**Solid-floor insulating cable tray, 300 x 60 mm**

**Who needs it**
- Electrical contractors running power and data cables along walls and under ceilings in coastal, chemical and outdoor plants.
- They want a tray that doesn't corrode and needs no earthing.

**Volume**
- 30,000 lengths a year.

**Size and mass**
- Outside 300 wide, 60 high and 500 mm long, to suit existing brackets and covers.
- At most 1.7 kg, for fitting overhead.
- Cable space of at least 14,000 mm².
- Top opening of at least 160 mm. Cables drop in from above and stay in without a cover.

**Loads**
- Cables: 300 N per metre, and no break at 1.7 times that.
- Sag of at most 4 mm lengthwise between brackets and 15 mm across the width.
- A fitter's sideways pull of 100 N, spread over 200 mm of the top edge.

**Environment and safety**
- IEC 61537; floor openings under 2%.
- -20 to +60 °C, sun, rain, salty or chemical air.
- 20 J impact at -20 °C.
- UL 94 V-0 and 960 °C glow wire.
- Insulating throughout; cables up to 750 V, with the cover on.

**Must fit**
- Brackets: two flat ones per length, 400 mm apart. Each has two crosswise slots, 9 mm wide and 250 mm apart, for DIN 603 M8 cup-head bolts (square neck 8 mm wide, 5 mm long).
- Snap-on cover: 300 mm wide outside. It grips edges 295 mm apart, bearing 6 mm below the tray's top. Its hooks reach 4 mm under the edge, taper at 45° and hang to 11 mm below the top.
- Side couplers: 49 mm high, standing on the floor against each side. The top lip ends 19 mm in from the tray's outside and must be kept from tipping inward, without tools. The coupler's back will be shaped to the tray.

# The design

**What the load really asks**

Each length sits on its own two brackets, 400 mm apart, so no joint carries a span. The cables weigh 300 N/m, or 150 N on one length. That is little for a beam 60 mm deep. The hard direction is across the tray, where a flat floor nearly 300 mm wide hands the load to the two sides. The other hard points are the top edges, which have to take a cover outside and a coupler inside while leaving room to drop cables in.

**Material**

Coated steel is stiff and thin, but it conducts, needs earthing and rusts wherever a fitter cuts it. Pultruded glass-fibre would suit the heat and the span. Its fibres run mostly lengthwise, though, and the top edges here have to spring crosswise when a cover or coupler snaps in. I choose rigid PVC, flame-retardant, UV-stabilised and impact-modified. It insulates, stands salt air and most chemicals, and is coloured through, so it needs no coat.

**How thick the floor must be**

I take a strip of floor 1 mm long, simply supported between the middles of the sides, with a stiffness of 3,000 MPa at 20 °C. Sag is 5WL³/(384EI), with W = 0.3 N.

- 3 mm thick: about 15 mm. The limit is used up before the tray gets warm.
- 4 mm thick: about 6 mm.
- 5 mm thick: about 3 mm, but the extra plastic in floor and sides takes the length to about 1.8 kg, over the 1.7 kg limit.

So the wall is 4 mm, and I use it for floor, sides and shoulders alike, so that they cool together. Bending stress in the floor at 1.7 times the load is 0.51 x 296 / 8 over a section modulus of 2.67 mm³, about 7 MPa. Rigid PVC breaks at around 45 MPa. That leaves room to rate the tray a tenth above the brief, at 330 N/m, where the floor sags about 7 mm.

Lengthwise there is plenty in hand. Two uprights of 4 x 45 mm alone have I = 60,750 mm⁴ and would sag about 0.5 mm over 400 mm. The top edges can therefore be shaped for the cover, the coupler and the cables.

**Top edges that hold a cover and a coupler**

A plain U-channel gives the cover nothing to grip and lets cables spill. Setting the whole side inward under a ledge would make room for the hooks, but it has to move at least 6.5 mm and loses over 500 mm² of cable space. Instead the sides stand upright at full width to 45 mm, then lean in at 45° to meet an inward flange. The lean matches the taper of the cover's hooks and leaves a vee-shaped groove inside the 300 mm outline.

The flange's nose is set back 2.5 mm a side, which gives the 295 mm the cover wants and keeps the cover's skirt flush. It overhangs the groove by 5.9 mm after the root is rounded; the hooks need 4 mm. A 2.5 mm bevel on the nose lets them ride over.

The flange is 6 mm thick because the cover bears 6 mm below the top. Made solid, it would bring the tray to about 1.68 kg, and with walls 8% thick that becomes 1.8 kg. It would also cool more slowly than the 4 mm sides. So I make it hollow, with 2 mm skins around a chamber 51 x 2 mm. A solid 4 mm flange uses about the same plastic, but the hollow one is (6³ - 2³)/4³, or just over three times, as stiff in bending along the tray.

I make the flange 55 mm wide. That leaves 185 mm open between the two and holds the cables in.

Under the flange there is 50 mm of height above the floor, so the 49 mm coupler stands with 1 mm to spare. To stop its lip I put a barb under the flange, with its upright face 20 mm in from the outside, 1 mm clear of the lip. The barb is 5 mm high to its sharp corner and 3.9 mm once rounded. Its other side slopes at 45°, so a coupler set foot first into the corner and swung upright lifts the flange and snaps behind. A solid barb would leave a thick lump at its root, so the chamber dips into it.

**The root of each side**

A pull of 100 N at the top edge, spread over 200 mm, bends the root of the side: 100 x 56 / (200 x 4²/6) = 10.5 MPa. That is modest, but a sharp inside corner in PVC is where a cold knock starts a crack. All four inside corners of the channel get a 2 mm radius, half the wall, with 2 mm outside as well.

**Slots**

Four crosswise slots, 9 x 16 mm, sit on centres of 250 x 400 mm to match the brackets. The flanks, 9 mm apart, keep the bolt's square neck from turning. The neck is 5 mm long and the floor 4 mm thick, so 1 mm of it runs on into the bracket's own slot. An 8 mm neck can shift about 1.5 mm each way along the tray's slot before its corners meet the round ends.

**Making it**

The section is constant and has hollow flanges and undercuts inside and out. Moulding it would need cores 2 mm thick and 500 mm long, and folding sheet can't close the chambers. Extrusion suits it, and 30,000 lengths is about 15 km of profile a year, enough to pay for a die. The die wants what the section already has: symmetry, only two chambers, walls within 2 to 1 of each other and rounded corners.

The profile is sawn into 1,532 mm blanks. Each gives three trays, parted on a router by two 16 mm cuts, and the blank's own ends stay as sawn. The slots are cut in the same set-up. The flanges overhang them, so the blank lies underside up. An extrusion line could instead punch the slots and saw each tray to length.

**On site**

There is nothing to assemble in the factory. The fitter sets the brackets, lays the trays with a gap for expansion, swings the couplers in and puts the bolts through the slots. The cables go in next, then the cover and its straps. Brackets, bolts, couplers, covers and straps are bought separately.

**Check against the brief**

- Outside size, 300 x 60 x 500 mm: met.
- Mass: met if the compound weighs no more than 1.49 g/cm³, which its specification must state. The section is about 2,100 mm², which at 1.46 g/cm³ gives 1.53 kg, or 1.65 kg with walls 8% thick.
- Cable space: met, about 15,600 mm² to the top and 14,500 mm² below the flanges.
- Top opening: met, 185 mm.
- Cables kept in without a cover: met by the inward flanges.
- Sag between brackets: met, under 1 mm at 20 °C and still far below 4 mm at half the stiffness.
- Sag across: met at 20 °C, about 8 mm with the floor 8% thin. At 60 °C, with creep, it is to be tested. Half the stiffness would put a free strip near 16 mm, though the flat brackets hold the floor up at both ends. As a plate held up on all four edges, 296 x 400 mm, with a plate stiffness of 1,500 x 3.68³ / (12 x (1 - 0.38²)), or 7,300 N·mm, and the handbook factor of 0.0067, it would sag 0.0067 x 0.00101 x 296⁴ / 7,300, or about 7 mm.
- No break at 1.7 times the load: 7 MPa by calculation, to be tested hot.
- Sideways pull: 10.5 MPa before any rise at the corner; met at 20 °C, to be tested at 60 °C.
- Floor openings: met, 0.34%.
- Insulation: met by the tray itself, as there is no metal in it and 4 mm of PVC stands tens of kilovolts, against 750 V. It isn't shown for the tray bolted down. At a slot the way to the bracket is only the 4 mm floor, and a steel bolt would bring the bracket's metal in among the cables. So insulating bolts with the same neck must be found, and their strength worked out, before release.
- Impact, V-0 and glow wire: to be tested on the compound and on finished lengths. The rest of IEC 61537 is also to be tested.
- Weather and chemicals: met for rain, salt and most chemical air; missed for ketones and aromatic solvents, which attack PVC. Another plastic would reopen fire, stiffness and cost, so I ask the buyer, before release: may places with these vapours be left out of the tray's stated use? Ageing in the sun is to be tested.
- Brackets, cover and couplers: the sizes fit. The force to snap a coupler in and the cover's grip on a loaded tray at 20 °C are to be tested. At 60 °C that grip is missed: the sides tip in by as much as the hooks reach, so the cover needs straps.

**Weak spots still open**

A sagging floor tips the sides inward. A free strip at 300 N/m would draw each flange in about 3.6 mm, and the cover's hooks reach only 4 mm under the edge. The brackets reduce that on this short length, but not by enough at 60 °C. There the plate's sag of 7 mm tips each side by about 3.2 x 7 / 296, or 0.076, and over the 52 mm from mid-floor to the flange's underside that makes about 4 mm, all that the hooks have. A cover that slips off could hit someone below and bare the cables, so before release insulating, weatherproof straps round tray and cover must be chosen, and tried with the hooks free. Still to be worked out are how many a length needs, how hard they must pull to hold the cover in wind, and which plastic stands sun and chemical air and is V-0 as well. The model doesn't have these straps yet. They add a part to buy and have to be undone to reach the cables.

PVC grows 0.07 mm per metre and kelvin, so the 400 mm between bolts changes by 1.1 mm for 40 K. The necks have 0.5 mm each side in the tray's slots and the same in the bracket's, so the bolts should be set near the middle.

The solid floor doesn't drain. Rain leaves mainly by the open ends, and some stays where the floor sags. The 2% limit leaves room for drain holes, but the model has none yet; their size and place must be settled before release.

design.py (build123d, millimetres) builds the pieces and their assembly, and ends with product, the parts list, where each made piece names the folder of its shop programs. Its other words: bodies: what moves as one, the first standing still; order: each copy with the way it comes from, and how far; stands: false if it is held, hung or bolted down; mounted: what a wall, door or bench holds; carries: the load of its use; yearly: how many are made in a year; spec: the ratings, loads, sizes and flows of such a product; tools: tool points with their payload.

FILE: design.py
"""Solid-bottom insulating cable tray, 60 x 300, to IEC 61537: one rigid PVC extrusion."""
from math import cos, radians, tan

from build123d import *


# Channel
WIDTH = 300
HEIGHT = 60
LENGTH = 500
WALL = 4                # within 8%; floor, sides and shoulders are drawn alike
SHOULDER_Z = 45         # the sides lean inward from here and leave a groove for a cover's hooks
SHOULDER_LEAN = 45      # degrees from upright
CORNER_R = 2            # outside, at floor and shoulders
INSIDE_R = WALL / 2     # inside, so that a cold knock finds no notch at the root of a side

# Hollow flanges
FLANGE_W = 55
FLANGE_T = 6
SKIN = 2                # round the chamber
NOSE_SETBACK = 2.5      # room for the skirt of a cover
NOSE_BEVEL = 2.5        # lead-in for a cover's hooks
EDGE_R = 0.8
ROOT_R = 0.4            # in the chamber, and where shoulder meets flange

# Barb under each flange, which traps the lip of a side connector
RIB_INSET = 20          # outside of the tray to the barb's upright face
RIB_H = 5               # to the sharp corner
RIB_LEAN = 45           # lead-in, degrees from upright

# Crosswise slots for DIN 603 M8 bolts; the square neck, 5 long, runs on into a like slot in the bracket
SLOT_W = 9              # ISO 273 medium clearance; the flanks hold the bolt's square neck
SLOT_L = 16
SLOT_PITCH_X = 250      # the right-hand pair mirrors the left
SLOT_PITCH_Y = 400

WORKING_LOAD = 330 * LENGTH / 1000  # N of cable, at 330 N a metre


def make_tray():
    side = WIDTH / 2
    nose = side - NOSE_SETBACK
    tip = nose - FLANGE_W
    under = HEIGHT - FLANGE_T
    lean = radians(SHOULDER_LEAN)
    neck = side - (under - SHOULDER_Z) * tan(lean)
    rib = side - RIB_INSET
    rib_root = rib - RIB_H * tan(radians(RIB_LEAN))

    # Half of the floor, with its side and shoulder
    with BuildSketch() as channel:
        Polygon((0, 0), (side, 0), (side, SHOULDER_Z), (neck, under), (neck - WALL / cos(lean), under),
                (side - WALL, SHOULDER_Z - WALL * tan(lean / 2)), (side - WALL, WALL), (0, WALL), align=None)
        fillet(channel.vertices().group_by(Axis.X)[-2], INSIDE_R)
        fillet(channel.vertices().group_by(Axis.X)[-1], CORNER_R)

    # Flange with its barb; the chamber follows the skin and dips into the barb's root
    with BuildSketch() as flange:
        contour = Polygon((tip, HEIGHT), (tip, under), (rib_root, under), (rib, under - RIB_H), (rib, under),
                          (nose, under), (nose, HEIGHT - NOSE_BEVEL), (nose - NOSE_BEVEL, HEIGHT), align=None)
        fillet(flange.vertices(), EDGE_R)
    with BuildSketch() as chamber:
        offset(contour, -SKIN, kind=Kind.INTERSECTION)
        fillet(chamber.vertices(), ROOT_R)

    with BuildPart() as tray:
        with BuildSketch(Plane.XZ) as section:
            add([channel.sketch, flange.sketch])
            underside = section.vertices().filter_by_position(Axis.Y, under - ROOT_R, under + ROOT_R)
            fillet(underside.filter_by_position(Axis.X, rib + SKIN, nose - SKIN), ROOT_R)
            add(chamber.sketch, mode=Mode.SUBTRACT)
            mirror(about=Plane.YZ)
        extrude(amount=LENGTH / 2, both=True)
        with BuildSketch():
            with GridLocations(SLOT_PITCH_X, SLOT_PITCH_Y, 2, 2):
                SlotOverall(SLOT_L, SLOT_W)
        extrude(amount=WALL, mode=Mode.SUBTRACT)
    return tray.part


if __name__ == "__main__":
    tray = make_tray()
    assembly = Compound(children=[
        Location((0, LENGTH / 2, 0)) * tray,  # Tray-1
    ])

product = {
    "name": "Solid-bottom insulating cable tray 60 x 300",
    "yearly": 30000,
    "pieces": {"Tray": {"folder": "tray", "material": "PVC", "finish": "#c5c7c4 plastic"}},
    "bodies": {"tray": ["Tray-1"]},
    "order": [{"put": ["Tray-1"]}],
    # Bolted to two slotted brackets, one under each pair of slots, so that no joint carries a span.
    "stands": False,
    "mounted": ["Tray-1"],
    "carries": [{"on": ["Tray-1"], "newtons": WORKING_LOAD}],
    "spec": {
        "size": [WIDTH, LENGTH, HEIGHT],
        "grams": 1530,  # nominal, at 3.06 kg a metre
        "volts": 750,  # of the cables, with a cover on; the tray itself has no supply
        "watts_lost": 0,
        "use": "outdoor",
        "celsius": [-20, 60],
        "mates": [["Tray-1", f"holes {SLOT_PITCH_X}"], ["Tray-1", f"IEC 61537 bracket {WIDTH}"],
                  ["Tray-1", f"snap-on cover {WIDTH}"], ["Tray-1", f"side coupler {HEIGHT}"]],
        # Cables, couplers and bolts come out first
        "swap": {"pull": [0, 0, 1], "grip": "Tray-1", "live": False, "tools": True},
        # The cables' weight is spread over the floor; here it acts at the middle
        "loads": [{"on": "Tray-1", "newtons": WORKING_LOAD, "way": [0, 0, -1], "at": [0, LENGTH / 2, WALL]}],
    },
}
